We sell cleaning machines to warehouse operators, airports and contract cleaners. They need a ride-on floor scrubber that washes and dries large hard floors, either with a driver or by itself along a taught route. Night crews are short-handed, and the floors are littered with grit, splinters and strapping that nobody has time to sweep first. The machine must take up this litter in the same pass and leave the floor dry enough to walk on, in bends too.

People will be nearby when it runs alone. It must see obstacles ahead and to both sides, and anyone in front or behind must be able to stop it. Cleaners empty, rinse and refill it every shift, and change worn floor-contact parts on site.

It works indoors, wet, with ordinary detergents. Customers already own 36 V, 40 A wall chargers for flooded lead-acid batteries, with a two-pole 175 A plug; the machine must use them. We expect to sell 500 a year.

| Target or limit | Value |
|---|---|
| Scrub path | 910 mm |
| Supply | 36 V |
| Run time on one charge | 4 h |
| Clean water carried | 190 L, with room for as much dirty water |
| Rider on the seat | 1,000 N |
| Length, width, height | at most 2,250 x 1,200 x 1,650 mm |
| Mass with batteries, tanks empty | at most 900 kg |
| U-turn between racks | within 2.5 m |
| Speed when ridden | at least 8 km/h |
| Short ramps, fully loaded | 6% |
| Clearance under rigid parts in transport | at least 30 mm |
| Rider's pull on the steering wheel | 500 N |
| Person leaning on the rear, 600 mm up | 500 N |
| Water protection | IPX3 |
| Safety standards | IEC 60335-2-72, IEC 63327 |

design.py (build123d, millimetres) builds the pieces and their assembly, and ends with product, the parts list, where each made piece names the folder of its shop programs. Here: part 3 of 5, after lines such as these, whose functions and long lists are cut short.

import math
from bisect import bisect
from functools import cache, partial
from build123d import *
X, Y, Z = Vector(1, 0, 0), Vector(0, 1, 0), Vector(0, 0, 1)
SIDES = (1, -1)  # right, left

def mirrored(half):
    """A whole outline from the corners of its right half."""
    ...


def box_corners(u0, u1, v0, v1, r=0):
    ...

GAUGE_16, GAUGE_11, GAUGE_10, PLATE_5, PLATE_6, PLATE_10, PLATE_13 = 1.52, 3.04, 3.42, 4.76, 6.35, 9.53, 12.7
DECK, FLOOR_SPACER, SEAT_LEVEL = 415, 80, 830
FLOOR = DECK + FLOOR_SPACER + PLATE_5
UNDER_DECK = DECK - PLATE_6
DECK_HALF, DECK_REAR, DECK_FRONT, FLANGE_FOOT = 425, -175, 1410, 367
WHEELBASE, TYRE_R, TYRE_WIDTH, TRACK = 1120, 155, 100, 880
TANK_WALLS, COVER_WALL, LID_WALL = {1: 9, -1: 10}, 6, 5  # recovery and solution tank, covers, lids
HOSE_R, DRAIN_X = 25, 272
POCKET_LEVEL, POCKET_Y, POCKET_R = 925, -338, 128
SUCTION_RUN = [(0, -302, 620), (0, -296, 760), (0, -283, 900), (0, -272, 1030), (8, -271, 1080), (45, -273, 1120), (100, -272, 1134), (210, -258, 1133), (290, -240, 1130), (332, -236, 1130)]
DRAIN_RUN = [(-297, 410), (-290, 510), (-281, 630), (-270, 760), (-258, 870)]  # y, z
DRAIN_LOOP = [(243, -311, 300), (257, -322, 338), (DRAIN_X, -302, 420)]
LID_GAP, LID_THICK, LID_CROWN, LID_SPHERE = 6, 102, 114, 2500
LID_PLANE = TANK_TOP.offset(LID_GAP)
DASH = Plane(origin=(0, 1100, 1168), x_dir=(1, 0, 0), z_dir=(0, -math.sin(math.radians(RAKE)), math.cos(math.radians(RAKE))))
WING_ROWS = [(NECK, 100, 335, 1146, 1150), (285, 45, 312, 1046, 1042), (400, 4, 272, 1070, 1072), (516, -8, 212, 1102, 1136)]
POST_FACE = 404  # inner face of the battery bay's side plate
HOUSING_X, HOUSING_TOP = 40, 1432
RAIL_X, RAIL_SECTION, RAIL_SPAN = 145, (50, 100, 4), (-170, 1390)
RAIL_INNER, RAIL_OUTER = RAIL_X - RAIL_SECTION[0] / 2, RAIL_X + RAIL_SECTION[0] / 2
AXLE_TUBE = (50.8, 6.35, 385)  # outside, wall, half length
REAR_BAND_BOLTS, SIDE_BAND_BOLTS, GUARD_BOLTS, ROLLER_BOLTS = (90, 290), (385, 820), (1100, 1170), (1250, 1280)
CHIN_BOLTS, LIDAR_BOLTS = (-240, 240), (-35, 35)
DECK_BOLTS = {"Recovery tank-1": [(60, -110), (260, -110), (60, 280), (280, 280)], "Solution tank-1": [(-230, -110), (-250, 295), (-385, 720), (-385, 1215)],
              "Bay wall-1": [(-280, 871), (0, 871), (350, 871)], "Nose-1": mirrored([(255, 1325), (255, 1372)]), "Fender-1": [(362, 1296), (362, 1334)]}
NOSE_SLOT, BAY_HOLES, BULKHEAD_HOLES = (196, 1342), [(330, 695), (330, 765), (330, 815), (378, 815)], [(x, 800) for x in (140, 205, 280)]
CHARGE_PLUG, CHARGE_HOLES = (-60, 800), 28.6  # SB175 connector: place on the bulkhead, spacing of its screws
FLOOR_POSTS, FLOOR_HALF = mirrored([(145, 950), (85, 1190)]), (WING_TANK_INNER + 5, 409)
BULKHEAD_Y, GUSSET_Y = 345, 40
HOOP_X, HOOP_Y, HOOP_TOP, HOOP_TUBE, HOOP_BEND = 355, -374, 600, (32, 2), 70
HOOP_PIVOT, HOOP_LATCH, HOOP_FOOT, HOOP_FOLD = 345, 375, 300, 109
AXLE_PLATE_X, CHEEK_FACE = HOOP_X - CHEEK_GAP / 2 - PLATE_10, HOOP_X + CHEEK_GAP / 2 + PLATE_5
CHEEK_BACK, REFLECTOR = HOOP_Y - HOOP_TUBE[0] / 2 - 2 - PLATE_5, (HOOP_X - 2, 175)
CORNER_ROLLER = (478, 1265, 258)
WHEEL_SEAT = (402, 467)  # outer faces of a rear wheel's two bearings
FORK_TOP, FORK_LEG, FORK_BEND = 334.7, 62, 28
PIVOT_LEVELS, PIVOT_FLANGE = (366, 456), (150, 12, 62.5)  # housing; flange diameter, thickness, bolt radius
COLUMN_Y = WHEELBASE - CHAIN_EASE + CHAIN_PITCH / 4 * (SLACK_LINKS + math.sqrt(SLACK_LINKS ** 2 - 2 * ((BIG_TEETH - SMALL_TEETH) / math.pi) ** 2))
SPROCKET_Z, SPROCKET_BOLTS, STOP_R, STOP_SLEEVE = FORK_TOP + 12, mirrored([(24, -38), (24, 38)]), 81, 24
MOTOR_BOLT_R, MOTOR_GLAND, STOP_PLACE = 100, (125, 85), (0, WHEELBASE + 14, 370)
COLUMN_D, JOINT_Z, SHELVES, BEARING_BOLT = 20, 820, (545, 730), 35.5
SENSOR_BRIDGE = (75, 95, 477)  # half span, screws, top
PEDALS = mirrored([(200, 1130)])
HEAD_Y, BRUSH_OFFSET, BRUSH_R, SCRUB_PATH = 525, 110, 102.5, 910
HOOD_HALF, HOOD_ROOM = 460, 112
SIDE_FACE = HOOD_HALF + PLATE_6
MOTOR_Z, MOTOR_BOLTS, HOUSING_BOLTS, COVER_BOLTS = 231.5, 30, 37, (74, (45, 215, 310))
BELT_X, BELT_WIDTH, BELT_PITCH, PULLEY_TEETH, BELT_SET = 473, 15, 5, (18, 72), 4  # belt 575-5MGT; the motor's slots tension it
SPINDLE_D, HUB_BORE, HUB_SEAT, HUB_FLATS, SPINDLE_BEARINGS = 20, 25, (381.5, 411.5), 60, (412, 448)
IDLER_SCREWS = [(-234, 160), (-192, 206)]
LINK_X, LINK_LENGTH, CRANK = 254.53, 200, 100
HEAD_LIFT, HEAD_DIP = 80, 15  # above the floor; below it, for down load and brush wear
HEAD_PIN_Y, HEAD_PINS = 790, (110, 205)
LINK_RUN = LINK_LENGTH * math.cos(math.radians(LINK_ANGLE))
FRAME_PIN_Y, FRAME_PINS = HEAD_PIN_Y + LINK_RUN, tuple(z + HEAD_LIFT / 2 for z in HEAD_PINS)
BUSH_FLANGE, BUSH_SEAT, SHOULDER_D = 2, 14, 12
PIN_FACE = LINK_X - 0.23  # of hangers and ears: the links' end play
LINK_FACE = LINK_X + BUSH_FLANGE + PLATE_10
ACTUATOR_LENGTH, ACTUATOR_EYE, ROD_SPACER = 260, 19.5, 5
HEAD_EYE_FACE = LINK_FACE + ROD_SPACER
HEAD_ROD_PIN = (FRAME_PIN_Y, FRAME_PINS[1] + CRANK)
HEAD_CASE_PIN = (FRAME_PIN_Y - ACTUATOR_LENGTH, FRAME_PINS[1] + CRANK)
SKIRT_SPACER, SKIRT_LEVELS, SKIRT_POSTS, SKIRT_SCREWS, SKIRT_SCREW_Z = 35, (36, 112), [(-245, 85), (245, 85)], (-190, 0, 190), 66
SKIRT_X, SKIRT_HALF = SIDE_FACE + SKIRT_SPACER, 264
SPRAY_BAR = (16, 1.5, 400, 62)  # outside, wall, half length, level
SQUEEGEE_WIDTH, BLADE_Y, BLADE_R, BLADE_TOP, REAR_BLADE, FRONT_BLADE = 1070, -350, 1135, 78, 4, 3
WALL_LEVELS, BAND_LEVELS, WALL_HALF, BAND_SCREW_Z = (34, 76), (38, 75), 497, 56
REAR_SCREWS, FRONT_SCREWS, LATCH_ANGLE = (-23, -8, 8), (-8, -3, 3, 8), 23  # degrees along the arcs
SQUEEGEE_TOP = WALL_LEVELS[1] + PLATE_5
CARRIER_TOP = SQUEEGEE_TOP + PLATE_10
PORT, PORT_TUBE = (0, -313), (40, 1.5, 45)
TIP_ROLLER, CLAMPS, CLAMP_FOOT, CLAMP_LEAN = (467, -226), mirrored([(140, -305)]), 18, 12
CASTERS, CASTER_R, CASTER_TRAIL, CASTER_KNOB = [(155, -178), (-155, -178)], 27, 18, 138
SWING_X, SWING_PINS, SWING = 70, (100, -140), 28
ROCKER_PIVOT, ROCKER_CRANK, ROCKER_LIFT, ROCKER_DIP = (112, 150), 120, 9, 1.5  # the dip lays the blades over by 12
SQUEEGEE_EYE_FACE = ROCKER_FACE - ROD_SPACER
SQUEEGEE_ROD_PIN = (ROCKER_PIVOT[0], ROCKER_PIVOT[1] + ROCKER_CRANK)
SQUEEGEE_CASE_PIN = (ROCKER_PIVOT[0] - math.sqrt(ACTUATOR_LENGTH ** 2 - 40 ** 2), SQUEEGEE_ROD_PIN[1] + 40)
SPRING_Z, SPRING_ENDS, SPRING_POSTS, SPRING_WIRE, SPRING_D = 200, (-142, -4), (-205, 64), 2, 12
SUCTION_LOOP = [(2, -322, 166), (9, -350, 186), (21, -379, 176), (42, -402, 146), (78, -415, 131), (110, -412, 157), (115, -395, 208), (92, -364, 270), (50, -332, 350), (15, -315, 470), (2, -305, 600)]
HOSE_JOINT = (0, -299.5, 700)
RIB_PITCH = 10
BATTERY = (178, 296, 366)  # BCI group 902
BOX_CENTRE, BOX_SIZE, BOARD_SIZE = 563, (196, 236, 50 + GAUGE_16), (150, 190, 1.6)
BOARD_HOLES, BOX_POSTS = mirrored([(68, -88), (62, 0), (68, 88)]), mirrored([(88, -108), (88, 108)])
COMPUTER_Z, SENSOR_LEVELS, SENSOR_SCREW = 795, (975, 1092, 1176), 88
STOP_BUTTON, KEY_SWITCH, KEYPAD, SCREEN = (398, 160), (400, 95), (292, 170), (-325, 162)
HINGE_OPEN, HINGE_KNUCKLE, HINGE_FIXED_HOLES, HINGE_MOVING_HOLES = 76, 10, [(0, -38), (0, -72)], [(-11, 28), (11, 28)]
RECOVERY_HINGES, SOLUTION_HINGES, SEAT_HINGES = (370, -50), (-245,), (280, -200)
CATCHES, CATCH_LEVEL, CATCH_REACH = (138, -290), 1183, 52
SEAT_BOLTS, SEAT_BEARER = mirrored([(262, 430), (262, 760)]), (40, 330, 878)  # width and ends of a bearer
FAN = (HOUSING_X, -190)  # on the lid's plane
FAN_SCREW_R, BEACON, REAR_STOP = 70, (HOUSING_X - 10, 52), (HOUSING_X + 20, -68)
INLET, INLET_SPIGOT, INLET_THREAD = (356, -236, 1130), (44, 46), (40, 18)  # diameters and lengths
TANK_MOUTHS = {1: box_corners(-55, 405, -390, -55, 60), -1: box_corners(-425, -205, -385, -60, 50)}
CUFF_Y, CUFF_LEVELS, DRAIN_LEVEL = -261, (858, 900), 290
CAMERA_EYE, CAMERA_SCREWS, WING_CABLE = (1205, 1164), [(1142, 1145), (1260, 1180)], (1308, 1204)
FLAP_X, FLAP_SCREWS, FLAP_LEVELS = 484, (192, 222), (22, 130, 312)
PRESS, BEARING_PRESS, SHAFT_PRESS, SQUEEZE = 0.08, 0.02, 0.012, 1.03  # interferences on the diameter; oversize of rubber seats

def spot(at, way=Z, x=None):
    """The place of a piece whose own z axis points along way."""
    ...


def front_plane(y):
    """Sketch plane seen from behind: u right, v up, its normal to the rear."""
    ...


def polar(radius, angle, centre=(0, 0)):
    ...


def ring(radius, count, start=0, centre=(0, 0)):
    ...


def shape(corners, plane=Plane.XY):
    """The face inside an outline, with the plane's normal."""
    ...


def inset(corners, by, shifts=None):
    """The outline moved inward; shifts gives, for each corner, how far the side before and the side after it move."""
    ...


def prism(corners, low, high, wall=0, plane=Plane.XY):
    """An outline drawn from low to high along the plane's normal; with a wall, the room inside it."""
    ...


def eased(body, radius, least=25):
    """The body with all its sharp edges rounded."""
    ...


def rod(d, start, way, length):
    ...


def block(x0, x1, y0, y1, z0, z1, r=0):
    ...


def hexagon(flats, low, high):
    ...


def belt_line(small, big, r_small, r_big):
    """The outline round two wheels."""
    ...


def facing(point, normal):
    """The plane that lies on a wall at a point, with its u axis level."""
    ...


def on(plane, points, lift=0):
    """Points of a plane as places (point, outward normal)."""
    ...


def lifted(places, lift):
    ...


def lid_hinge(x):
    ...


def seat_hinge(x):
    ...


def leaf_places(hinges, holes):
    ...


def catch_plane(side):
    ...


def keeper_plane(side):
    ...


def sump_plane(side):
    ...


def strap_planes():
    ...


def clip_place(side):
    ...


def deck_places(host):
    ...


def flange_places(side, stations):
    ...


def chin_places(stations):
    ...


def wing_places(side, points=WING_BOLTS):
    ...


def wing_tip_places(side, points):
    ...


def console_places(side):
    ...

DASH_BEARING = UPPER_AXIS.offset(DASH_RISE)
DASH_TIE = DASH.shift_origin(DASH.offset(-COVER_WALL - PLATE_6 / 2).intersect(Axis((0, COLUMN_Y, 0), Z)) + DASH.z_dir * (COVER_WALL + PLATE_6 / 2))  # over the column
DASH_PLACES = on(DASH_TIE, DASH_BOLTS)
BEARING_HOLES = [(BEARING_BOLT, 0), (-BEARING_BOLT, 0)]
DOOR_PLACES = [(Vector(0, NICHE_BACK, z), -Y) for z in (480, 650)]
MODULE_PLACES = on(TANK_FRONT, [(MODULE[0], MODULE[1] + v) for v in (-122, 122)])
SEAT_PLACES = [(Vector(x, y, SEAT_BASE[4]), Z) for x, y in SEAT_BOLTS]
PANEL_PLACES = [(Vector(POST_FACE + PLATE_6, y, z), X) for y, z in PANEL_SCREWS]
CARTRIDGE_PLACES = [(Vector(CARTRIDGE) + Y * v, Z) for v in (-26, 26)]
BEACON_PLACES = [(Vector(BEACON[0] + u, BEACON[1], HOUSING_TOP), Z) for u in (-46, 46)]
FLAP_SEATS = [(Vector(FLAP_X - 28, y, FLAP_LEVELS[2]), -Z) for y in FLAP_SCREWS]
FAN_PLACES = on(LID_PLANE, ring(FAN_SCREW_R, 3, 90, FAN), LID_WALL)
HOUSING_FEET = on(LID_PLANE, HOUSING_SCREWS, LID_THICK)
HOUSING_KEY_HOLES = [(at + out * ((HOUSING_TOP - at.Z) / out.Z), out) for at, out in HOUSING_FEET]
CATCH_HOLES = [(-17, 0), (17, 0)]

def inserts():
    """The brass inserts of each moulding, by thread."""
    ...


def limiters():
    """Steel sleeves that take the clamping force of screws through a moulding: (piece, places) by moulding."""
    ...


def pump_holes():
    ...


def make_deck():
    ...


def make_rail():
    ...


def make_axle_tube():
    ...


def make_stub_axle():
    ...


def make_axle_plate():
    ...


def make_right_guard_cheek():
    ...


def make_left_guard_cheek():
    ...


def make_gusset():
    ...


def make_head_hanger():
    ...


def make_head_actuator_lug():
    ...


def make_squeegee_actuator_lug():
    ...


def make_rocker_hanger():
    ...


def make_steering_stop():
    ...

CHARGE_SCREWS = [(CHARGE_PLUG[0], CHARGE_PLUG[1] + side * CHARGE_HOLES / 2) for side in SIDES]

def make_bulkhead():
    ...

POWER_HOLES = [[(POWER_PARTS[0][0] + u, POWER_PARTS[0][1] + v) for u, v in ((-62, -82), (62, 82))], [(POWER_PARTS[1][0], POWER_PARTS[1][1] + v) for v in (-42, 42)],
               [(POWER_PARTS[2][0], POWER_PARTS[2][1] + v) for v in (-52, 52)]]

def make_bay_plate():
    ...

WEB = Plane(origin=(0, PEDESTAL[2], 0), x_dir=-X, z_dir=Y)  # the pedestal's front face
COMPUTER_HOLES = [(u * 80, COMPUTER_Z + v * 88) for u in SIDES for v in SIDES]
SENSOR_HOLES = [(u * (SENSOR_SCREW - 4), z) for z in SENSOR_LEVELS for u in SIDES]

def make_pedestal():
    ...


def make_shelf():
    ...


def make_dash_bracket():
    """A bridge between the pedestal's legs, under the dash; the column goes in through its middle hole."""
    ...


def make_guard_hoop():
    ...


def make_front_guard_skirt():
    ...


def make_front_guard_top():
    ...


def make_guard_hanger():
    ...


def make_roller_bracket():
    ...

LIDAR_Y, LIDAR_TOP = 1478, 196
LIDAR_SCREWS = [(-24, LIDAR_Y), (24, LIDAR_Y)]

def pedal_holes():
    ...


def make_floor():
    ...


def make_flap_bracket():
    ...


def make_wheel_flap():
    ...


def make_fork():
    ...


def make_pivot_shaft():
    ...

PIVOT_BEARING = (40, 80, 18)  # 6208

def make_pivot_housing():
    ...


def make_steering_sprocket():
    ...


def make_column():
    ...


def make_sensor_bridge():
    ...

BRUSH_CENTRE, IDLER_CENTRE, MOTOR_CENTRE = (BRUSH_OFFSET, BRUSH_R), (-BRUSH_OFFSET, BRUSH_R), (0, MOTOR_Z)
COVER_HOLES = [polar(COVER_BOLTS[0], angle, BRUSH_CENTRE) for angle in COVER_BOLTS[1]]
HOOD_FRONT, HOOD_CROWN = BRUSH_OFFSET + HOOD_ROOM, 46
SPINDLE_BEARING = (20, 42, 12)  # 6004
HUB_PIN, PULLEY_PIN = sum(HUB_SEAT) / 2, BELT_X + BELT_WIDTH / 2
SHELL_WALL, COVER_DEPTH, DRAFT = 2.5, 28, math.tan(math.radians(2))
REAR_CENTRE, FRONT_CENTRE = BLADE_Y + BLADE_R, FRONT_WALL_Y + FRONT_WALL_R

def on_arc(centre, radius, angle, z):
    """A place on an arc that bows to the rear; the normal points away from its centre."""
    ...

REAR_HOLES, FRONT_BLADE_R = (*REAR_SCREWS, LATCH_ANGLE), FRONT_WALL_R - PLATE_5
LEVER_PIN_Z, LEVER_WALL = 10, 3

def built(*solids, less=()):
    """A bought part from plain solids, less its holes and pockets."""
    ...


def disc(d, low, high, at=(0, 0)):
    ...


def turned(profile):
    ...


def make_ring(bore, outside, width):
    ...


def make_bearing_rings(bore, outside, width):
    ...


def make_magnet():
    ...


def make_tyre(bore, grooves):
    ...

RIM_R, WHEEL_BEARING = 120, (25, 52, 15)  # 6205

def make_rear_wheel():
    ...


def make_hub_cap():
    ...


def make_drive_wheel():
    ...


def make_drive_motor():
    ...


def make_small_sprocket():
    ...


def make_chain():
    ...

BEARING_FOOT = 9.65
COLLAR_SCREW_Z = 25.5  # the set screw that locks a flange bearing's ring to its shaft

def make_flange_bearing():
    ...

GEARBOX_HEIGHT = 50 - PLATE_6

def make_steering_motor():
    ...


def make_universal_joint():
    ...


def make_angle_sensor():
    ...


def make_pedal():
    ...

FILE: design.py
def make_roller():
    return built(turned([(6.1, 0), (14, 0), (14, 2), (30, 5), (32, 1), (45, 1, 8), (45, 23.6, 8), (32, 23.6), (30, 20), (14, 22), (14, 24.6), (6.1, 24.6)]))


def make_brush():
    half, rows = SCRUB_PATH / 2, 18
    tufts = [polar(r, 360 * k / rows + turn) for k in range(rows) for r, turn in ((62, -5), (BRUSH_R, -6.5), (BRUSH_R, 6.5), (62, 5))]
    ends = [cut for side in SIDES for cut in (hexagon(HUB_FLATS + 0.6, *sorted((side * (HUB_SEAT[0] + PLATE_6 / 2 - 0.3), side * half))), disc(98, *sorted((side * (SPINDLE_BEARINGS[0] - 5), side * half))))]
    return built(prism([(*p, 0) for p in tufts], -half, half), less=ends)


MOTOR_SHAFT, MOTOR_FLAT = 14, 6  # diameter; axis to the flat


def make_brush_motor():
    """The origin lies on its face; the shaft points along z."""
    case = built(turned([(0, -250), (46, -250, 6), (46, -215), (52, -215), (52, 0), (18, 0), (18, 3), (0, 3)]), less=[disc(60.2, -205.1, -19.9), disc(14.1, -20, 3)] + [disc(6, -14, 0, p) for p in ring(MOTOR_BOLTS, 4, 45)])
    end = BELT_X + BELT_WIDTH - HOOD_HALF
    return case, built(disc(60, -205, -20), disc(MOTOR_SHAFT, -20, end), less=[block(-7, 7, -8, -MOTOR_FLAT, end - 20, end)])


def pulley_radius(teeth):
    return teeth * BELT_PITCH / 2 / math.pi - 0.57


def pulley(teeth, bore, extras, hole, margin=0):
    r, low, high = pulley_radius(teeth), -margin, BELT_WIDTH + margin
    gaps = [disc(3.1, low, high, p) for p in ring(r - 0.6, teeth, 180 / teeth)]
    return built(disc(2 * r, low, high), *extras, less=[disc(bore, -20, 20), hole, *gaps])


def make_motor_pulley():
    return pulley(PULLEY_TEETH[0], MOTOR_SHAFT, [disc(34, z, z + 1) for z in (-1.5, BELT_WIDTH + 0.5)], rod(5, (0, 0, BELT_WIDTH / 2), -Y, 15), 0.5)


def make_brush_pulley():
    return pulley(PULLEY_TEETH[1], SPINDLE_D + BEARING_PRESS, [disc(26, HOOD_HALF - BELT_X, 0)], rod(6, (0, -60, BELT_WIDTH / 2), Y, 120))


def make_belt():
    small, big = map(pulley_radius, PULLEY_TEETH)
    return built(Solid.extrude(Face(belt_line(MOTOR_CENTRE, BRUSH_CENTRE, small + 2.2, big + 2.2), [belt_line(MOTOR_CENTRE, BRUSH_CENTRE, small, big)]), Z * BELT_WIDTH))


def make_actuator():
    """Case and rod; the case's eye is the origin, the rod runs along u, and the pins lie along z."""
    half = ACTUATOR_EYE / 2
    eye = lambda u: disc(26, -half, half, (u, 0))
    case = built(eye(0), block(0, 34, -11, 11, -half, half), block(32, 72, -22, 22, -19, 68, 6), rod(36, (72, 0, 0), X, 135), rod(42, (72, 0, 45), X, 92),
                 less=[disc(SHOULDER_D + 0.05, -half, half), rod(19.1, (73, 0, 0), X, 137)])
    return case, built(eye(ACTUATOR_LENGTH), rod(19, (84, 0, 0), X, ACTUATOR_LENGTH - 84 - 8), less=[disc(SHOULDER_D + 0.05, -half, half, (ACTUATOR_LENGTH, 0))])


def make_spray_fitting(barb):
    bore = SPRAY_BAR[0] - 2 * SPRAY_BAR[1]
    return built(disc(bore + PRESS if barb else bore * SQUEEZE, -12, 0), disc(15, 0, 4), *([disc(10, 4, 18)] if barb else []), less=[disc(7, -12, 18)] if barb else [])


def make_caster():
    """Stem, fork and wheel; the origin lies on the floor under the stem."""
    crown, axle = 2 * CASTER_R + 4, (-CASTER_TRAIL, CASTER_R)
    stem = built(disc(12, crown + 12, CASTER_KNOB), disc(22, crown + 8.1, crown + 12), disc(10, crown + 1.9, crown + 8.1), disc(16, crown, crown + 1.9), less=[disc(8, CASTER_KNOB - 16, CASTER_KNOB)])
    legs = [prism([(axle[0] - 9, axle[1] - 9, 7), (axle[0] + 9, axle[1] - 9, 7), (15, crown + 8, 0), (-22, crown + 8, 0)], low, low + 2.5, plane=Plane.YZ) for low in (-13, 10.5)]
    fork = built(block(-13, 13, -22, 15, crown + 2, crown + 8), *legs, rod(6, (-13, *axle), X, 26), less=[disc(10.1, crown, crown + 8)])
    return stem, fork, built(turned([(3.05, -10.3), (CASTER_R, -10.3, 4), (CASTER_R, 10.3, 4), (3.05, 10.3)]))


def make_eye_bolt():
    """DIN 444 M8 x 40; the origin is the eye's centre."""
    return built(rod(18, (-4.5, 0, 0), X, 9), disc(8, -40, -6), less=[rod(8, (-5, 0, 0), X, 10)])


def make_band_latch():
    base = built(block(-34, 40, -11, 11, 0.8, 3), block(-10, 10, -11, 11, 0, 3), block(10, 20, -9, 9, 3, 13), rod(4, (18, 6, 9), X, 34), rod(4, (18, -6, 9), X, 34), block(48, 54, -9, 9, 0.8, 12), less=[disc(5.5, 0, 3)])
    return base, built(block(-44, -12, -14, 14, 3, 11, 3))


def make_spring():
    return make_ring(SPRING_D - 2 * SPRING_WIRE, SPRING_D, SPRING_ENDS[1] - SPRING_ENDS[0])


def hose(start, points, end, outside, cuffs):
    """A ribbed hose between two plain cuffs (length, diameter); start and end are (mouth, the way the hose runs)."""
    (first, first_d), (last, last_d), (mouth, way_in), (far_mouth, way_out) = *cuffs, start, end
    path = Edge.make_spline([Vector(mouth) + way_in * first, *map(Vector, points), Vector(far_mouth) - way_out * last], [way_in, way_out], scale=False)
    count = 2 * round(path.length / RIB_PITCH)
    stations = [(Vector(mouth) + way_in * s, way_in, first_d) for s in (0, first - 1)] + [(path @ (k / count), path % (k / count), outside - 5 * (k % 2 == 0)) for k in range(count + 1)]
    stations += [(Vector(far_mouth) - way_out * s, way_out, last_d) for s in (last - 1, 0)]
    places, across = [], way_in.cross(X + Y * 2 + Z * 3)
    for at, way, _ in stations:
        across = (across - way * across.dot(way)).normalized()
        places.append(Plane(origin=at, x_dir=across, z_dir=way))
    faces = []
    for rings in ([(place, d) for place, (_, _, d) in zip(places, stations)], [(place, HOSE_BORE) for place in places[:2] + places[4:-4:2] + places[-2:]]):
        faces += [Solid.make_cylinder(d / 2, length - 1, place).faces().filter_by(GeomType.CYLINDER)[0] for (place, d), length in ((rings[0], first), (rings[-2], last))]
        circles = [Edge.make_circle(d / 2, place) for place, d in rings[1:-1]]
        faces += [Face.make_surface_from_curves(a, b) for a, b in zip(circles, circles[1:])]
    ends = [Face(Wire.make_circle(stations[k][2] / 2, places[k]), [Wire.make_circle(HOSE_BORE / 2, places[k])]) for k in (0, -1)]
    return Solid(Shell(faces + ends)).fix()


HOSE_BORE, BARB_D, ELBOW_REACH = 38, 41, 26


def make_upper_suction_hose():
    return hose((HOSE_JOINT, Z), SUCTION_RUN[2:-2], (Vector(INLET) - X * 24, X), 2 * HOSE_R - 1, ((26, 48), (30, 51)))


def make_lower_suction_hose():
    return hose(((*PORT, SQUEEGEE_TOP + 19), Z), SUCTION_LOOP, (HOSE_JOINT, Z), 2 * HOSE_R - 2, ((28, 48), (26, 48)))


def make_hose_coupler():
    return built(disc(BARB_D, -18, 18), less=[disc(HOSE_BORE - 5, -18, 18)])


def drain_mouth(side):
    return sump_plane(side).from_local_coords((0, 0, ELBOW_REACH)) - Y * 24


def drain_hose(side):
    points = [(side * x, y, z) for x, y, z in DRAIN_LOOP] + [(side * DRAIN_X, y - 2, z) for y, z in DRAIN_RUN[1:-1]]
    return hose((drain_mouth(side), -Y), points, ((side * DRAIN_X, CUFF_Y, CUFF_LEVELS[1]), Z), 2 * HOSE_R - 1, ((22, 48), (CUFF_LEVELS[1] - CUFF_LEVELS[0], 54)))


def make_right_drain_hose():
    return drain_hose(1)


def make_left_drain_hose():
    return drain_hose(-1)


def make_drain_cap():
    grips = [disc(5, 40, 80, p) for p in ring(34, 12)]
    return built(turned([(16, -18), (BARB_D / 2, -18), (BARB_D / 2, 0), (29, 0), (29, 10), (33, 16), (33, 36), (31, 38), (33, 40), (33, 88, 5), (0, 88), (0, 82), (16, 82)]), less=grips)


def make_elbow(spigot_d, spigot, nose, threaded=None):
    """A hose elbow: the barb points along -x, the spigot along -z; nose is the length of its closed end."""
    end_d, end = threaded or (spigot_d, 0)
    body = Solid.revolve(shape([(-24, 0), (nose, 0), (nose, 8, 7), (6, 24, 40), (-24, 24)]), 360, Axis.X)
    return built(body, rod(BARB_D, (-24, 0, 0), -X, 20), disc(spigot_d, -spigot, 0), disc(end_d, -spigot - end, -1), less=[rod(31, (-45, 0, 0), X, 57), disc(end_d - 7, -spigot - end, 0)])


def make_basket_nut():
    return built(disc(48, 0, 14), less=[disc(INLET_THREAD[0], 0, 14), *[disc(5, 4, 14, p) for p in ring(25, 10)]])


def make_hose_clamp():
    return built(disc(49.2, -6, 6), block(24, 33, -11, 11, -6, 6), less=[disc(47.6, -6, 6)])


def make_hose_clip():
    y, z = CUFF_Y - POCKET_Y - POCKET_R, CUFF_LEVELS[0] + 10 - POCKET_LEVEL
    back = prism([(-0.4, 9, 0), (-0.4, -9, 0), (y + 28.6, z + 15, 0), (y + 28.6, z, 0), (y + 27.2, z, 0), (y + 27.2, z + 16, 0), (-1.9, -8, 0), (-1.9, 9, 0)], -7, 7, plane=Plane.YZ)
    jaws = disc(57.2, z, z + 16, (0, y)) - disc(54, z, z + 16, (0, y)) - block(-40, 40, y - 40, y - 9, z - 1, z + 17)
    return built(back, jaws, less=[rod(6.6, (0, 1, 0), -Y, 4), disc(54, z - 1, z + 17, (0, y))])


def make_lid_seal(side):
    mouth, wall = TANK_MOUTHS[side], TANK_WALLS[side]
    return built(prism(inset(mouth, -14), 0, LID_GAP + 3), prism(mouth, -wall, 0), less=[prism(inset(mouth, 3), -wall, LID_GAP + 3)])


def make_hinge():
    """Fixed and moving leaf; y points away from the wall, and a lug stops it when open."""
    k = HINGE_KNUCKLE
    ears = [solid for side in SIDES for solid in (rod(14, (side * 10.2, k, 0), X * side, 10.8), block(side * 10.2, side * 21, 2, k + 4, -14, -3))]
    holes = lambda points: [rod(6.6, (u, -1, v), Y, 5) for u, v in points]
    fixed = built(block(-21, 21, 0, 3, -85, -8), *ears, rod(6, (-21, k, 0), X, 42), less=holes(HINGE_FIXED_HOLES))
    lug = block(-10, 10, 3, 7, -20, 0).rotate(Axis((0, k, 0), X), HINGE_OPEN)
    return fixed, built(block(-21, 21, 0, 3, 12, 40), block(-10, 10, 2, k + 2, 3, 16), rod(14, (-10, k, 0), X, 20), lug, less=holes(HINGE_MOVING_HOLES) + [rod(6.1, (-11, k, 0), X, 22)])


CATCH_PIVOT, CATCH_OPEN = (2, 25.5), 90  # v, z


def make_catch():
    """Base and lever of a draw latch; v runs up the wall, z away from it."""
    (v, z), hook = CATCH_PIVOT, CATCH_REACH + 8.5
    ears = [block(side * 8.2, side * 11, v - 7, v + 8, 0.2, z + 7) for side in SIDES]
    base = built(block(-24, 24, -8, 10, 0.2, 2.2, 4), *ears, rod(4, (-11, v, z), X, 22), block(-11, 11, v + 6, v + 8, 2, z - 2), block(-11, 11, v - 7, v - 4.2, z + 4.5, z + 7), less=[disc(6.6, 0, 3, p) for p in CATCH_HOLES])
    return base, built(block(-8, 8, v, hook + 2, z - 2, z), rod(8, (-8, v, z), X, 16), block(-8, 8, hook, hook + 2, z - 9.5, z), less=[rod(4.1, (-9, v, z), X, 18)])


def make_keeper():
    return built(block(-11, 11, -7, 9, 0.1, 2), block(-9, 9, 7, 9, 2, 8.5), less=[disc(5.5, 0, 2)])


def make_fan():
    """Case and rotor of the vacuum motor; the origin is the middle of its inlet."""
    louvres = [block(50, 66, -3, 3, 16, 44).rotate(Axis.Z, 30 * k + 15) for k in range(12)]
    case = built(turned([(0, 0), (80, 0), (80, 3), (63, 3), (63, 62, 10), (42, 62), (42, 142, 8), (0, 142)]),
                 less=[disc(44, 0, 8), disc(114, 8, 52), disc(10.1, 52, 70), disc(44.2, 69.9, 130.1), *[disc(5.5, 0, 3, p) for p in ring(FAN_SCREW_R, 3, 90)], *louvres])
    vanes = [block(16, 54, -0.6, 0.6, 12, 44).rotate(Axis.Z, 40 * k) for k in range(9)]
    return case, built(disc(108, 44, 46), *vanes, disc(10, 20, 70), disc(44, 70, 130))


def make_fan_filter():
    """Its neck stands 1 proud of the lid's wall, and seals round the fan's inlet."""
    return built(disc(50 * SQUEEZE, -LID_WALL - 1, 0), turned([(0, 0), (48, 0), (48, 46, 6), (0, 46)]), less=[disc(44, -LID_WALL - 1, 38)])


def make_battery():
    width, length, height = BATTERY
    case = prism(box_corners(-width / 2 + 2, width / 2 - 2, -length / 2 + 2, length / 2 - 2, 8), 0, height - 60)
    ribs = [block(-width / 2, width / 2, -length / 2, length / 2, z, z + 6, 9) for z in (20, 34, 48)]
    posts = [disc(18, height - 28, height, (side * 58, side * 118)) for side in SIDES]
    return built(case, *ribs, block(-width / 2, width / 2, -length / 2, length / 2, height - 60, height - 28, 9), *posts, *[disc(34, height - 28, height - 10, (0, v)) for v in (-85, 0, 85)])


def make_seat():
    cushion = eased(block(-238, 238, 400, 815, 6, 100, 70), 32)
    lean = Plane(origin=(0, 470, 60), x_dir=X, z_dir=(0, -math.cos(math.radians(8)), -math.sin(math.radians(8))))
    back = eased(prism(mirrored([(232, 0, 40), (222, 290, 160), (150, 385, 70)]), 0, 85, plane=lean), 28)
    pad = eased(prism(box_corners(-100, 100, 215, 335, 36), -12, 30, plane=lean), 11)
    rails = [block(-280, 280, y - 16, y + 16, 0, 6.35, 8) for y in (SEAT_BOLTS[0][1], SEAT_BOLTS[1][1])]
    return built(cushion, back, pad, *rails, less=[disc(9, 0, 7, p) for p in SEAT_BOLTS])


def footed(body, holes, foot, d=6.6):
    """A unit on a mounting plate that takes its screws."""
    us, vs = zip(*holes)
    return built(*body, block(min(us) - 9, max(us) + 9, min(vs) - 9, max(vs) + 9, 0, foot, 6), less=[disc(d, 0, foot, p) for p in holes])


WALL_FOOT, DECK_FOOT = 6, 4.5


def make_traction_controller():
    posts = [disc(12, 52, 62, (u, 45)) for u in (-52, -26, 0, 26, 52)]
    return footed([block(-72, 72, -70, 70, 0, 52, 8), *posts, block(-30, 30, -62, -40, 52, 66)], [(62, -82), (-62, 82)], WALL_FOOT)


def make_contactor():
    return footed([block(-26, 26, -30, 30, 0, 62, 6), *[disc(10, 62, 76, (u, 0)) for u in (-14, 14)]], [(0, -42), (0, 42)], WALL_FOOT)


def make_breaker_block():
    return footed([block(-38, 38, -40, 40, 0, 48, 4), *[disc(10, 48, 58, (u, v)) for u in (-24, 0, 24) for v in (-20, 20)]], [(0, -52), (0, 52)], WALL_FOOT)


CHARGE_DEPTH = 25.3


def make_charge_connector():
    """SB175 housing; it mates along -u."""
    return built(block(-40, 40, -26.5, 26.5, 0, CHARGE_DEPTH, 3), less=[block(-41, -14, -24, 24, 3, 14), *[disc(6.6, 0, CHARGE_DEPTH, (0, side * CHARGE_HOLES / 2)) for side in SIDES]])


def make_computer():
    fins = [block(u - 1.5, u + 1.5, -70, 70, 42, 56) for u in range(-84, 85, 12)]
    return footed([block(-92, 92, -76, 76, 0, 42, 6), *fins], [(u, v - COMPUTER_Z) for u, v in COMPUTER_HOLES], WALL_FOOT)


SENSOR_EARS = [(u, 0) for u, _ in SENSOR_HOLES[:2]]


def make_front_depth_camera():
    body = prism([(-62, 0, 0), (62, 0, 0), (62, 84, 14), (-52, 112, 14)], -74, 74, plane=Plane.YZ)
    return footed([body, *[rod(20, (u, 14, 80), Vector(0, 0.24, 0.97), 19) for u in (-40, 0, 40)]], SENSOR_EARS, WALL_FOOT)


def make_upper_lidar():
    return footed([block(-40, 40, -42, -8, 0, 96, 6), rod(64, (0, -8, 62), Y, 38), rod(70, (0, 30, 62), Y, 8)], SENSOR_EARS, WALL_FOOT)


def make_front_camera():
    return footed([block(-72, 72, -26, 26, 0, 46, 10), disc(26, 46, 56), *[disc(14, 46, 50, (u, 0)) for u in (-45, 45)]], SENSOR_EARS, WALL_FOOT)


def make_lower_lidar():
    return built(block(-36, 36, -36, 36, -22, 0, 10), turned([(0, -66), (27, -66, 4), (33, -22), (0, -22)]), less=[disc(6, -12, 0, (x, 0)) for x, _ in LIDAR_SCREWS])


def make_side_camera(side):
    """A depth camera behind its bezel; u runs forward on the right wing."""
    rear, front, under_rear, under_front = WING_ROWS[-1][1:]
    top = lambda v: tuple(DASH.from_local_coords((0, v)))[1:]
    corners = inset([(*top(rear), 20), (top(rear)[0] + 16, under_rear, 22), (top(front)[0] - 10, under_front, 34), (*top(front), 24)], 11)
    flip = lambda p: (side * p[0], *p[1:])
    return built(prism([flip(c) for c in corners], 0, 3), disc(39, -34, 0, flip(CAMERA_EYE)), disc(32, 3, 6, flip(CAMERA_EYE)), less=[disc(5.5, 0, 3, flip(p)) for p in CAMERA_SCREWS] + [disc(22, 4, 6, flip(CAMERA_EYE))])


def make_lamp(d, depth, bezel):
    return built(turned([(0, -depth), (d / 2, -depth), (d / 2, -9), (d / 2 * SQUEEZE, -7), (d / 2 * SQUEEZE, 0.4), (d / 2 + bezel, 0.4), (d / 2 + bezel, 3), (d / 2, 5), (d / 4, 7), (0, 7.5)]))


def make_sounder():
    return built(turned([(0, -24), (25, -24), (25, -9), (25 * SQUEEZE, -7), (25 * SQUEEZE, 0.2), (32, 0.2), (32, 4), (24, 4), (10, -10), (8, -2), (0, -2)]))


def make_beacon():
    base = built(disc(76, 0, 10), block(-54, 54, -8, 8, 0, 3, 7), less=[disc(70, 4, 10), *[disc(5.5, 0, 3, (side * 46, 0)) for side in SIDES]])
    return base, built(turned([(0, 4), (35 + PRESS / 2, 4), (35 + PRESS / 2, 10), (37, 10), (35, 43, 6), (0, 43)]))


def make_stop_button():
    return built(turned([(0, -42), (11, -42), (11, 0), (19, 0), (19, 4), (13, 14), (0, 14)])), built(turned([(0, 14), (10, 14), (10, 19), (20, 21), (20, 31, 5), (0, 33)]))


def make_key_switch():
    return built(turned([(0, -36), (11, -36), (11, 0), (15, 0), (13, 7), (0, 7)]), block(-11, 11, -1.5, 1.5, 7, 30))


def make_keypad():
    return built(block(-62, 62, -50, 50, 0, 6, 10), disc(22, -18, 0), *[disc(20, 6, 9, (u, v)) for u in (-38, 0, 38) for v in (-24, 24)])


def make_screen():
    return built(block(-88, 88, -56, 56, 0, 14, 8), disc(22, -18, 0), less=[block(-77, 77, -44, 44, 13, 14)])


def make_module():
    return footed([block(-64, 64, -108, 108, 0, 72, 10), *[rod(12, (u, -108, 36), -Y, 16) for u in (-30, 30)]], [(0, -122), (0, 122)], 3)

def make_cartridge():
    head = built(block(-9, 9, -34, 34, 0, 3, 6), disc(24, 0, 34), rod(8, (0, 0, 39), -Y, 32), disc(40, 34, 44), less=[disc(5.5, 0, 3, (0, side * 26)) for side in SIDES])
    return head, built(turned([(0, 44), (18, 44), (27, 56), (27, 190, 6), (0, 190)]))


def make_pump():
    return footed([rod(66, (0, -60, 36), Y, 80), block(-32, 32, 20, 62, 0, 70, 8), rod(12, (0, 42, 45), X, 44), rod(12, (0, 42, 45), -X, 44)], [(0, -75), (0, 75)], DECK_FOOT)


def make_strainer():
    return footed([block(-20, 20, -36, 36, 0, 34, 5), disc(38, 34, 90, (0, -14)), disc(24, 34, 66, (0, 22))], [(0, -48), (0, 48)], DECK_FOOT)


def make_outlet():
    return built(disc(22, -12, 0), disc(30, 0, 4), disc(13, 4, 36), less=[disc(9, -12, 36)])


def make_float_switch():
    return built(disc(16 * SQUEEZE, -22, 0), hexagon(22, 0, 8), disc(15, -76, -26), disc(8, -26, -22))


def make_reflector():
    return built(turned([(0, -PLATE_5), (2.5, -PLATE_5), (2.5, 0), (17, 0), (17, 14, 3), (0, 16)]))


def make_hoop_plug():
    bore = HOOP_TUBE[0] - 2 * HOOP_TUBE[1]
    return built(disc(bore * SQUEEZE, 0, 14), disc(HOOP_TUBE[0] - 1, -2, 0), less=[disc(bore - 4, 0, 14)])


def make_latch_pin():
    return built(disc(8, -56, 0), disc(16, 0, 12), Solid.make_torus(11, 1.5, Plane(origin=(0, 0, 20), z_dir=Y)))


def make_strap():
    """Reel, hook and webbing of the strap across the entry."""
    wing, tank = strap_planes()
    reel, hook = wing.from_local_coords((-27, 0, 21)), tank.from_local_coords((-26, 0, 10))
    web = Plane(origin=reel, x_dir=hook - reel, z_dir=(hook - reel).cross(Z))
    case = built(wing * block(-40, 9, -14, 14, 0.5, 4), wing * rod(36, (-27, -27, 21), Y, 54), less=[wing * disc(5.5, 0, 4)])
    catch = built(tank * block(-34, 10, -30, 30, 0, 3), tank * block(-30, -22, -30, 30, 3, 16), less=[tank * disc(6.6, 0, 3)])
    return case, catch, built(web * block(0, (hook - reel).length, -24, 24, -0.7, 0.7), less=[case, catch])


# ---------------------------------------------------------------- where the pieces sit

HOME = Location()
HALF_TURN = [HOME, Rot(0, 0, 180)]
HEAD = Pos(0, HEAD_Y)
HEAD_ENDS = [HEAD * turn for turn in HALF_TURN]
PIVOT, COLUMN = Pos(0, WHEELBASE), Pos(0, COLUMN_Y)
FRONT_AXLE = spot((0, WHEELBASE, TYRE_R), X, Y)
REAR_AXLES = [spot((side * TRACK / 2, 0, TYRE_R), X * side, Y) for side in SIDES]
DRIVE_AXES, IDLER_AXES, MOTOR_AXES = ([end * spot((x, *centre), X, Y) for end in HEAD_ENDS] for x, centre in ((0, BRUSH_CENTRE), (PLATE_6, IDLER_CENTRE), (0, MOTOR_CENTRE)))
SPINDLE_SEATS = DRIVE_AXES + IDLER_AXES
COLUMN_BEARINGS = [COLUMN * Pos(0, 0, DECK), COLUMN * Pos(0, 0, SHELVES[1]), DASH_BEARING.location]
FLAP_PLACE = Pos(0, sum(FLAP_SCREWS) / 2)
LINK_WAY, LINK_PLANES = Vector(0, LINK_RUN, HEAD_LIFT / 2).normalized(), (LINK_X + BUSH_FLANGE, -LINK_FACE)
HEAD_ACTUATOR = spot((HEAD_EYE_FACE + 10, *HEAD_CASE_PIN), X, Y)
SQUEEGEE_ROD_WAY = (Vector(0, *SQUEEGEE_ROD_PIN) - Vector(0, *SQUEEGEE_CASE_PIN)).normalized()
SQUEEGEE_ACTUATOR = spot((SQUEEGEE_EYE_FACE - 10, *SQUEEGEE_CASE_PIN), -X, SQUEEGEE_ROD_WAY)
LEVER_ON_EYE = Rot(90 + CLAMP_LEAN, 0, 0) * Pos(0, 0, -LEVER_PIN_Z)
CLAMP_EYES = [Pos(x, y, CARRIER_TOP + CLAMP_FOOT) for x, y in CLAMPS]
LATCH = facing(*on_arc(REAR_CENTRE, BLADE_R + GAUGE_16, LATCH_ANGLE, BAND_SCREW_Z)).location
LID_HINGES = [lid_hinge(x) for x in RECOVERY_HINGES + SOLUTION_HINGES]
HINGES = LID_HINGES + [seat_hinge(x) for x in SEAT_HINGES]
CONTROL_BOX = WEB.location * Pos(0, BOX_CENTRE)
CONSOLE = DASH.offset(GAUGE_16).location
STOP_BUTTONS = [CONSOLE * Pos(*STOP_BUTTON), Pos(*REAR_STOP, HOUSING_TOP)]
FAN_SEAT = LID_PLANE.location * Pos(*FAN, LID_WALL)
SPRAY_LINE = (HEAD_Y + HOOD_FRONT + GAUGE_10 + SPRAY_BAR[0] / 2, SPRAY_BAR[3])
BASKET_SEAT = spot(Vector(INLET) + Y * INLET_SPIGOT[1], -Y, X)
STOP_SEAT = PIVOT * Pos(0, -STOP_R, SPROCKET_Z)
PIVOT_WASHER, WHEEL_WASHER, SPROCKET_SPACER, BOARD_SPACER = 4, 3, SPROCKET_Z - FORK_TOP, 10


def spots(places, lift=0):
    return [spot(at, out) for at, out in lifted(places, lift)]


def within(frames, places):
    return [frame * place for frame in frames for place in places]


def level(points, z):
    return [Pos(u, v, z) for u, v in points]


def hanging(points, z):
    return [spot((u, v, z), -Z) for u, v in points]


def outboard(x, points, sides=SIDES):
    """Places on the planes at x on both sides, facing outward."""
    return [spot((side * x, u, v), X * side) for side in sides for u, v in points]


def on_ends(x, points):
    return within(HEAD_ENDS, outboard(x, points, (1,)))


def turned_over(places):
    return [place * Rot(180, 0, 0) for place in places]


def head_pins(y, levels, x=PIN_FACE):
    return outboard(x, [(y, z) for z in levels])


SWING_PLACES = level([(side * SWING_X, y) for side in SIDES for y in SWING_PINS], CARRIER_TOP)
ROCKER_PLACES = turned_over(outboard(RAIL_INNER - PLATE_10, [ROCKER_PIVOT]))


@cache
def fastenings():
    """Every set of screws, nuts, pins, bushes and grommets by what it holds: (piece, places)."""
    flanges = lambda stations, lift, sides=SIDES: [place for side in sides for place in spots(flange_places(side, stations), lift)]
    front_band = [(at, -out) for at, out in (on_arc(FRONT_CENTRE, FRONT_BLADE_R - FRONT_BLADE - GAUGE_16, angle, BAND_SCREW_Z) for angle in FRONT_SCREWS)]
    collar_screw = [spot((0, -COLUMN_D / 2 - 6, COLLAR_SCREW_Z), -Y)]
    sets = {host: ("Bolt M8x20", spots(deck_places(host), PLATE_6)) for host in DECK_BOLTS}
    for side, hand in zip(SIDES, ("right", "left")):
        sets[f"{hand} rear band"] = ("Bolt M8x20", flanges(REAR_BAND_BOLTS, PLATE_6, (side,)))
        sets[f"{hand} side band"] = ("Bolt M8x20", flanges(SIDE_BAND_BOLTS, PLATE_6, (side,)))
        sets[f"{hand} wing"] = ("Bolt M8x20", spots(wing_places(side), LID_WALL))
        sets[f"{hand} console"] = ("Screw M5x10", spots(console_places(side), GAUGE_16))
        sets[f"{hand} camera"] = ("Screw M5x12", spots(wing_tip_places(side, CAMERA_SCREWS), 3))
        sets[f"{hand} keeper"] = ("Screw M5x10", spots(on(keeper_plane(side), [(0, 0)]), 2))
        sets[f"{hand} catch"] = ("Screw M6x12", spots(on(catch_plane(side), CATCH_HOLES), 2.2))
        sets[f"{hand} clip"] = ("Screw M6x12", spots([clip_place(side)], 1.9))
    for k, end in enumerate(HEAD_ENDS, 1):
        here = lambda x, points: within([end], outboard(x, points, (1,)))
        sets[f"brush motor {k}"] = ("Screw M6x16", here(SIDE_FACE, ring(MOTOR_BOLTS, 4, 45, MOTOR_CENTRE)))
        sets[f"drive housing {k}"] = ("Screw M6x12", here(SIDE_FACE, ring(HOUSING_BOLTS, 4, 45, BRUSH_CENTRE)))
        sets[f"idler housing {k}"] = ("Screw M6x12", here(SIDE_FACE + PLATE_6, ring(HOUSING_BOLTS, 4, 45, IDLER_CENTRE)))
        sets[f"idler plate {k}"] = ("Bolt M8x16", here(SIDE_FACE + PLATE_6, IDLER_SCREWS))
        sets[f"belt cover {k}"] = ("Screw M5x8", here(SIDE_FACE + SHELL_WALL, COVER_HOLES))
        sets[f"skirt {k}"] = ("Screw M8x16", here(SKIRT_X + PLATE_5, SKIRT_POSTS))
        sets[f"skirt blade {k}"] = ("Screw M5x10", here(SKIRT_X + PLATE_5 + REAR_BLADE + GAUGE_16, [(v, SKIRT_SCREW_Z) for v in SKIRT_SCREWS]))
        for key, axes, z in (("drive hub", DRIVE_AXES, HUB_PIN), ("idler hub", IDLER_AXES, HUB_PIN), ("brush pulley", DRIVE_AXES, PULLEY_PIN)):
            sets[f"{key} {k}"] = ("Spindle pin", [axes[k - 1] * spot((0, 0, z), Y)])
        sets[f"motor pulley {k}"] = ("Set screw M5x6", [MOTOR_AXES[k - 1] * spot((0, -MOTOR_FLAT - 6, PULLEY_PIN), -Y)])
    for k, hinge in enumerate(HINGES, 1):
        sets[f"fixed leaf {k}"] = ("Screw M6x12", spots(leaf_places([hinge], HINGE_FIXED_HOLES), 3))
        sets[f"moving leaf {k}"] = ("Screw M6x12", spots(leaf_places([hinge], HINGE_MOVING_HOLES), 3))
    # The right side locates yoke and rocker; on the left a bush without a flange floats 2 one way and 4 the other on a longer shoulder.
    frame_pins, ear_pins = head_pins(FRAME_PIN_Y, FRAME_PINS), head_pins(HEAD_PIN_Y, HEAD_PINS)
    for host, *places in zip(("Head link-1", "Head crank-1", "Head link-2", "Head link-3"), head_pins(FRAME_PIN_Y, FRAME_PINS, LINK_X), head_pins(HEAD_PIN_Y, HEAD_PINS, LINK_X)):
        sets[f"bushes {host}"] = ("Floating bush" if host == "Head link-3" else "Bush", places)
    return sets | {
        "chin": ("Bolt M8x20", spots(chin_places(CHIN_BOLTS), PLATE_6)),
        "seat": ("Bolt M8x30", spots(SEAT_PLACES, PLATE_10 + PLATE_6)),
        "front guard": ("Bolt M8x25", flanges(GUARD_BOLTS, 2 * PLATE_6)),
        "roller brackets": ("Bolt M8x25", flanges(ROLLER_BOLTS, 2 * PLATE_6)),
        "lidar bracket": ("Bolt M8x25", spots(chin_places(LIDAR_BOLTS), PLATE_6 + PLATE_5)),
        "dash bearing": ("Bolt M8x25", within(COLUMN_BEARINGS[2:], level(BEARING_HOLES, BEARING_FOOT))),
        "dash": ("Thread lock bolt M8x16", spots(DASH_PLACES)),
        "column bearings": ("Bolt M8x16", within(COLUMN_BEARINGS[:2], level(BEARING_HOLES, BEARING_FOOT))),
        "dash collar": ("Set screw M5x6", within(COLUMN_BEARINGS[2:], collar_screw)),
        "column collars": ("Set screw M5x6", within(COLUMN_BEARINGS[:2], collar_screw)),
        "caster lock nuts": ("Thin nut M12", level(CASTERS, CARRIER_TOP)),
        "spring lock nut": ("Nut M8", [spot((0, SPRING_POSTS[0] + PLATE_6 / 2, SPRING_Z), Y)]),
        "spring": ("Thread lock bolt M8x80", [spot((0, SPRING_POSTS[1] + PLATE_6 / 2, SPRING_Z), Y)]),
        "stop sleeve": ("Cap screw M10x40", [STOP_SEAT * Pos(0, 0, PLATE_6 + STOP_SLEEVE)]),
        "stop nut": ("Nut M10", turned_over([STOP_SEAT])),
        "sprocket": ("Thread lock bolt M8x30", within([PIVOT], level(SPROCKET_BOLTS, SPROCKET_Z + PLATE_6))),
        "pivot housing": ("Thread lock bolt M10x20", level(ring(PIVOT_FLANGE[2], 4, 45, (0, WHEELBASE)), DECK)),
        "rear wheels": ("Thread lock bolt M10x20", outboard(WHEEL_SEAT[1] + WHEEL_WASHER, [(0, TYRE_R)])),
        "drive motor": ("Thread lock bolt M10x25", within([FRONT_AXLE], level(ring(MOTOR_BOLT_R, 6), FORK_LEG + PLATE_13))),
        "hoop": ("Shoulder screw 12x40", outboard(AXLE_PLATE_X + PLATE_10, [(HOOP_Y, HOOP_PIVOT)])),
        "pivot": ("Thread lock bolt M12x25", [PIVOT * Pos(0, 0, PIVOT_LEVELS[1] + PIVOT_WASHER)]),
        "steering motor": ("Cap screw M8x50", within([COLUMN], level(BEARING_HOLES, SHELVES[0] + GEARBOX_HEIGHT))),
        "side panel": ("Cap screw M8x12", spots(PANEL_PLACES, COVER_WALL)),
        "floor": ("Screw M8x16", level(FLOOR_POSTS, FLOOR)),
        "pedals": ("Screw M6x10", level(pedal_holes(), FLOOR + 4)),
        "sensor bridge": ("Screw M6x10", level([(side * SENSOR_BRIDGE[1], WHEELBASE) for side in SIDES], DECK + GAUGE_11)),
        "pump": ("Screw M6x10", hanging(pump_holes(), UNDER_DECK - DECK_FOOT)),
        "power parts": ("Screw M6x12", turned_over(outboard(POST_FACE - WALL_FOOT, [point for points in POWER_HOLES for point in points], (1,)))),
        "charge connector": ("Cap screw M6x30", spots(on(front_plane(BULKHEAD_Y), CHARGE_SCREWS), CHARGE_DEPTH)),
        "navigation": ("Screw M6x12", spots(on(WEB, COMPUTER_HOLES + SENSOR_HOLES), WALL_FOOT)),
        "lower lidar": ("Screw M6x12", level(LIDAR_SCREWS, LIDAR_TOP + PLATE_5)),
        "door": ("Screw M6x12", spots(DOOR_PLACES, LID_WALL)),
        "module": ("Screw M6x12", spots(MODULE_PLACES, 3)),
        "strap hook": ("Screw M6x12", spots(on(strap_planes()[1], [(0, 0)]), 3)),
        "flap bracket": ("Screw M5x12", spots(FLAP_SEATS, PLATE_5)),
        "flap": ("Screw M5x10", outboard(FLAP_X + 4, [(y, FLAP_LEVELS[1] - 15) for y in FLAP_SCREWS], (1,))),
        "rear blade": ("Screw M5x10", spots([on_arc(REAR_CENTRE, BLADE_R + GAUGE_16, angle, BAND_SCREW_Z) for angle in REAR_SCREWS])),
        "front blade": ("Screw M5x10", spots(front_band)),
        "band latch": ("Screw M5x12", [LATCH * Pos(0, 0, 3)]),
        "angle sensor": ("Screw M4x6", level([(side * 20, WHEELBASE) for side in SIDES], SENSOR_BRIDGE[2] + 3)),
        "board": ("Screw M4x6", within([CONTROL_BOX], level(BOARD_HOLES, GAUGE_16 + BOARD_SPACER + BOARD_SIZE[2]))),
        "box lid": ("Screw M4x6", within([CONTROL_BOX], level(BOX_POSTS, BOX_SIZE[2] + GAUGE_16))),
        "board spacers": ("Board spacer", within([CONTROL_BOX], level(BOARD_HOLES, GAUGE_16))),
        "lid spacers": ("Lid spacer", within([CONTROL_BOX], level(BOX_POSTS, GAUGE_16))),
        "floor spacers": ("Floor spacer", level(FLOOR_POSTS, DECK)),
        "skirt spacers": ("Skirt spacer", on_ends(SIDE_FACE, SKIRT_POSTS)),
        "fan": ("Screw M5x12", spots(FAN_PLACES, 3)),
        "beacon housing": ("Screw M5x12", spots(HOUSING_FEET, LID_WALL)),
        "housing plugs": ("Hole plug", spots(HOUSING_KEY_HOLES)),
        "beacon": ("Screw M5x12", spots(BEACON_PLACES, 3)),
        "cartridge": ("Screw M5x12", spots(CARTRIDGE_PLACES, 3)),
        "strap reel": ("Screw M5x12", spots(on(strap_planes()[0], [(0, 0)]), 4)),
        "deck grommets": ("Large grommet", level(BAY_HOLES, DECK)),
        "bulkhead grommets": ("Large grommet", spots(on(front_plane(BULKHEAD_Y), BULKHEAD_HOLES))),
        "slot grommets": ("Slot grommet", [spot((x, y, UNDER_DECK), -Z, X) for x, y in mirrored([NOSE_SLOT])]),
        "bushes Rocker crank-1": ("Bush", ROCKER_PLACES[:1]),
        "bushes Rocker ear-1": ("Floating bush", ROCKER_PLACES[1:]),
        "bushes Swing link-1": ("Swing bush", SWING_PLACES[:2]),
        "bushes Swing link-2": ("Swing bush", SWING_PLACES[2:]),
        "links to frame": ("Shoulder screw 12x12", frame_pins[:3]),
        "yoke to frame": ("Shoulder screw 12x16", frame_pins[3:]),
        "links to head": ("Shoulder screw 12x12", ear_pins[:3]),
        "yoke to head": ("Shoulder screw 12x16", ear_pins[3:]),
        "rocker right": ("Shoulder screw 12x12", ROCKER_PLACES[:1]),
        "rocker left": ("Shoulder screw 12x16", ROCKER_PLACES[1:]),
        "links to rocker": ("Shoulder screw 16x12", SWING_PLACES[::2]),
        "links to carrier": ("Shoulder screw 16x12", SWING_PLACES[1::2]),
        "head case": ("Shoulder screw 12x20", outboard(HEAD_EYE_FACE, [HEAD_CASE_PIN], (1,))),
        "head rod": ("Shoulder screw 12x20", outboard(HEAD_EYE_FACE, [HEAD_ROD_PIN], (1,))),
        "squeegee case": ("Shoulder screw 12x20", turned_over(outboard(SQUEEGEE_EYE_FACE, [SQUEEGEE_CASE_PIN], (1,)))),
        "squeegee rod": ("Shoulder screw 12x20", turned_over(outboard(SQUEEGEE_EYE_FACE, [SQUEEGEE_ROD_PIN], (1,)))),
        "corner rollers": ("Shoulder screw 12x25", hanging(mirrored([CORNER_ROLLER[:2]]), CORNER_ROLLER[2])),
        "tip rollers": ("Shoulder screw 12x25", level(mirrored([TIP_ROLLER]), SQUEEGEE_TOP)),
        "corner roller nuts": ("Nut M10", level(mirrored([CORNER_ROLLER[:2]]), CORNER_ROLLER[2] + PLATE_6)),
        "tip roller nuts": ("Nut M10", hanging(mirrored([TIP_ROLLER]), WALL_LEVELS[1])),
        "clamp nuts": ("Weld nut", hanging(CLAMPS, WALL_LEVELS[1])),
    } | {f"M{d} inserts {host}": (f"Insert M{d}", spots(places)) for d, hosts in inserts().items() for host, places in hosts.items()} \
      | {f"limiters {host}": (piece, spots(places)) for host, (piece, places) in limiters().items()}


def seats(piece):
    return [place for name, places in fastenings().values() if name == piece for place in places]


def placed(piece, places):
    return [place * piece for place in places]


if __name__ == "__main__":
    pivot_rings, wheel_rings, spindle_rings = (make_bearing_rings(*sizes) for sizes in (PIVOT_BEARING, WHEEL_BEARING, SPINDLE_BEARING))
    flange_bearing, steering_motor, universal_joint, brush_motor = make_flange_bearing(), make_steering_motor(), make_universal_joint(), make_brush_motor()
    actuator, caster, pedal, hinge, catch, fan = make_actuator(), make_caster(), make_pedal(), make_hinge(), make_catch(), make_fan()
    band_latch, beacon, stop_button, cartridge, strap = make_band_latch(), make_beacon(), make_stop_button(), make_cartridge(), make_strap()
    pivot_seats = [PIVOT * Pos(0, 0, z) for z in (PIVOT_LEVELS[0], PIVOT_LEVELS[1] - PIVOT_BEARING[2])]
    wheel_seats = [place for side in SIDES for x in (WHEEL_SEAT[0], WHEEL_SEAT[1] - WHEEL_BEARING[2]) for place in outboard(x, [(0, TYRE_R)], (side,))]
    spindle_seats = within(SPINDLE_SEATS, [Pos(0, 0, z) for z in SPINDLE_BEARINGS])
    catch_seats = [catch_plane(side).location for side in SIDES]
    assembly = Compound(children=[
        HOME * make_deck(),  # Deck-1
        *placed(make_rail(), [spot((side * RAIL_X, RAIL_SPAN[0], UNDER_DECK - RAIL_SECTION[1] / 2), Y, X) for side in SIDES]),  # Rail
        spot((-AXLE_TUBE[2], 0, TYRE_R), X) * make_axle_tube(),  # Axle tube-1
        *placed(make_stub_axle(), outboard(AXLE_TUBE[2], [(0, TYRE_R)])),  # Stub axle
        *placed(make_axle_plate(), [Pos(AXLE_PLATE_X, 0), Pos(-AXLE_PLATE_X - PLATE_10, 0)]),  # Axle plate
        HOME * make_right_guard_cheek(),  # Right guard cheek-1
        HOME * make_left_guard_cheek(),  # Left guard cheek-1
        *placed(make_gusset(), within([Pos(0, GUSSET_Y)], HALF_TURN)),  # Gusset
        *placed(make_head_hanger(), [Pos(PIN_FACE - PLATE_10, 0), Pos(-PIN_FACE, 0)]),  # Head hanger
        Pos(LINK_FACE - PLATE_10, 0) * make_head_actuator_lug(),  # Head actuator lug-1
        Pos(SQUEEGEE_EYE_FACE, 0) * make_squeegee_actuator_lug(),  # Squeegee actuator lug-1
        *placed(make_rocker_hanger(), [Pos(RAIL_INNER - PLATE_10, 0), Pos(-RAIL_INNER, 0)]),  # Rocker hanger
        *placed(make_steering_stop(), [Pos(STOP_PLACE), Pos(STOP_PLACE) * Rot(0, 180, 0)]),  # Steering stop
        HOME * make_bulkhead(),  # Bulkhead-1
        HOME * make_bay_plate(),  # Bay plate-1
        HOME * make_pedestal(),  # Pedestal-1
        *placed(make_shelf(), [COLUMN * Pos(0, 0, z) for z in SHELVES]),  # Shelf
        DASH_TIE.offset(-COVER_WALL).location * make_dash_bracket(),  # Dash bracket-1
        HOME * make_front_guard_skirt(),  # Front guard skirt-1
        HOME * make_front_guard_top(),  # Front guard top-1
        *placed(make_guard_hanger(), [Pos(DECK_HALF - 2 * PLATE_6, 0), Pos(PLATE_6 - DECK_HALF, 0)]),  # Guard hanger
        *placed(make_roller_bracket(), within([Pos(0, CORNER_ROLLER[1])], HALF_TURN)),  # Roller bracket
        *placed(make_roller(), [place * Pos(0, 0, 0.2) for key in ("corner rollers", "tip rollers") for place in fastenings()[key][1]]),  # Roller
        Pos(0, HOOP_Y, HOOP_PIVOT) * make_guard_hoop(),  # Guard hoop-1
        *placed(make_hoop_plug(), level(mirrored([(HOOP_X, HOOP_Y)]), HOOP_FOOT)),  # Hoop plug
        spot((CHEEK_FACE, HOOP_Y, HOOP_LATCH), X, Y) * make_latch_pin(),  # Latch pin-1
        *placed(make_reflector(), [spot((side * REFLECTOR[0], CHEEK_BACK, REFLECTOR[1]), -Y) for side in SIDES]),  # Reflector
        HOME * make_floor(),  # Floor-1
        *placed(pedal[0], level(PEDALS, FLOOR)),  # Pedal base
        *placed(pedal[1], level(PEDALS, FLOOR)),  # Pedal
        FLAP_PLACE * make_flap_bracket(),  # Flap bracket-1
        FLAP_PLACE * make_wheel_flap(),  # Wheel flap-1

        *placed(make_rear_wheel(), REAR_AXLES),  # Rear wheel
        *placed(make_tyre(RIM_R - PRESS / 2, (-24, 0, 24)), REAR_AXLES + [FRONT_AXLE]),  # Tyre
        *placed(make_hub_cap(), REAR_AXLES),  # Hub cap
        *placed(wheel_rings[0], wheel_seats),  # Wheel bearing inner
        *placed(wheel_rings[1], wheel_seats),  # Wheel bearing outer
        *placed(make_ring(25.2, 31, WHEEL_SEAT[1] - WHEEL_SEAT[0] - 2 * WHEEL_BEARING[2]), outboard(WHEEL_SEAT[0] + WHEEL_BEARING[2], [(0, TYRE_R)])),  # Wheel spacer
        *placed(make_ring(10.5, 30, WHEEL_WASHER), outboard(WHEEL_SEAT[1], [(0, TYRE_R)])),  # Wheel washer
        FRONT_AXLE * make_drive_motor(),  # Drive motor-1
        FRONT_AXLE * make_drive_wheel(),  # Drive wheel-1
        PIVOT * make_fork(),  # Fork-1
        PIVOT * make_pivot_shaft(),  # Pivot shaft-1
        PIVOT * make_pivot_housing(),  # Pivot housing-1
        *placed(pivot_rings[0], pivot_seats),  # Pivot bearing inner
        *placed(pivot_rings[1], pivot_seats),  # Pivot bearing outer
        pivot_seats[0] * Pos(0, 0, PIVOT_BEARING[2]) * make_ring(40.2, 48, PIVOT_LEVELS[1] - PIVOT_LEVELS[0] - 2 * PIVOT_BEARING[2]),  # Pivot spacer-1
        PIVOT * Pos(0, 0, PIVOT_LEVELS[1]) * make_ring(13, 50, PIVOT_WASHER),  # Pivot washer-1
        PIVOT * Pos(0, 0, PIVOT_LEVELS[1] + PIVOT_WASHER + 7.5) * make_magnet(),  # Sensor magnet-1
        PIVOT * make_sensor_bridge(),  # Sensor bridge-1
        PIVOT * Pos(0, 0, SENSOR_BRIDGE[2]) * make_angle_sensor(),  # Angle sensor-1
        *placed(make_ring(9, 16, SPROCKET_SPACER), within([PIVOT], level(SPROCKET_BOLTS, FORK_TOP))),  # Sprocket spacer
        PIVOT * Pos(0, 0, SPROCKET_Z) * make_steering_sprocket(),  # Steering sprocket-1
        STOP_SEAT * Pos(0, 0, PLATE_6) * make_ring(10.5, 18, STOP_SLEEVE),  # Stop sleeve-1
        PIVOT * Pos(0, 0, SPROCKET_Z) * make_chain(),  # Chain-1
        COLUMN * Pos(0, 0, SPROCKET_Z) * make_small_sprocket(),  # Small sprocket-1
        COLUMN * Pos(0, 0, SPROCKET_Z) * make_column(),  # Column-1
        *placed(flange_bearing[0], COLUMN_BEARINGS),  # Flange bearing
        *placed(flange_bearing[1], COLUMN_BEARINGS),  # Flange bearing ring
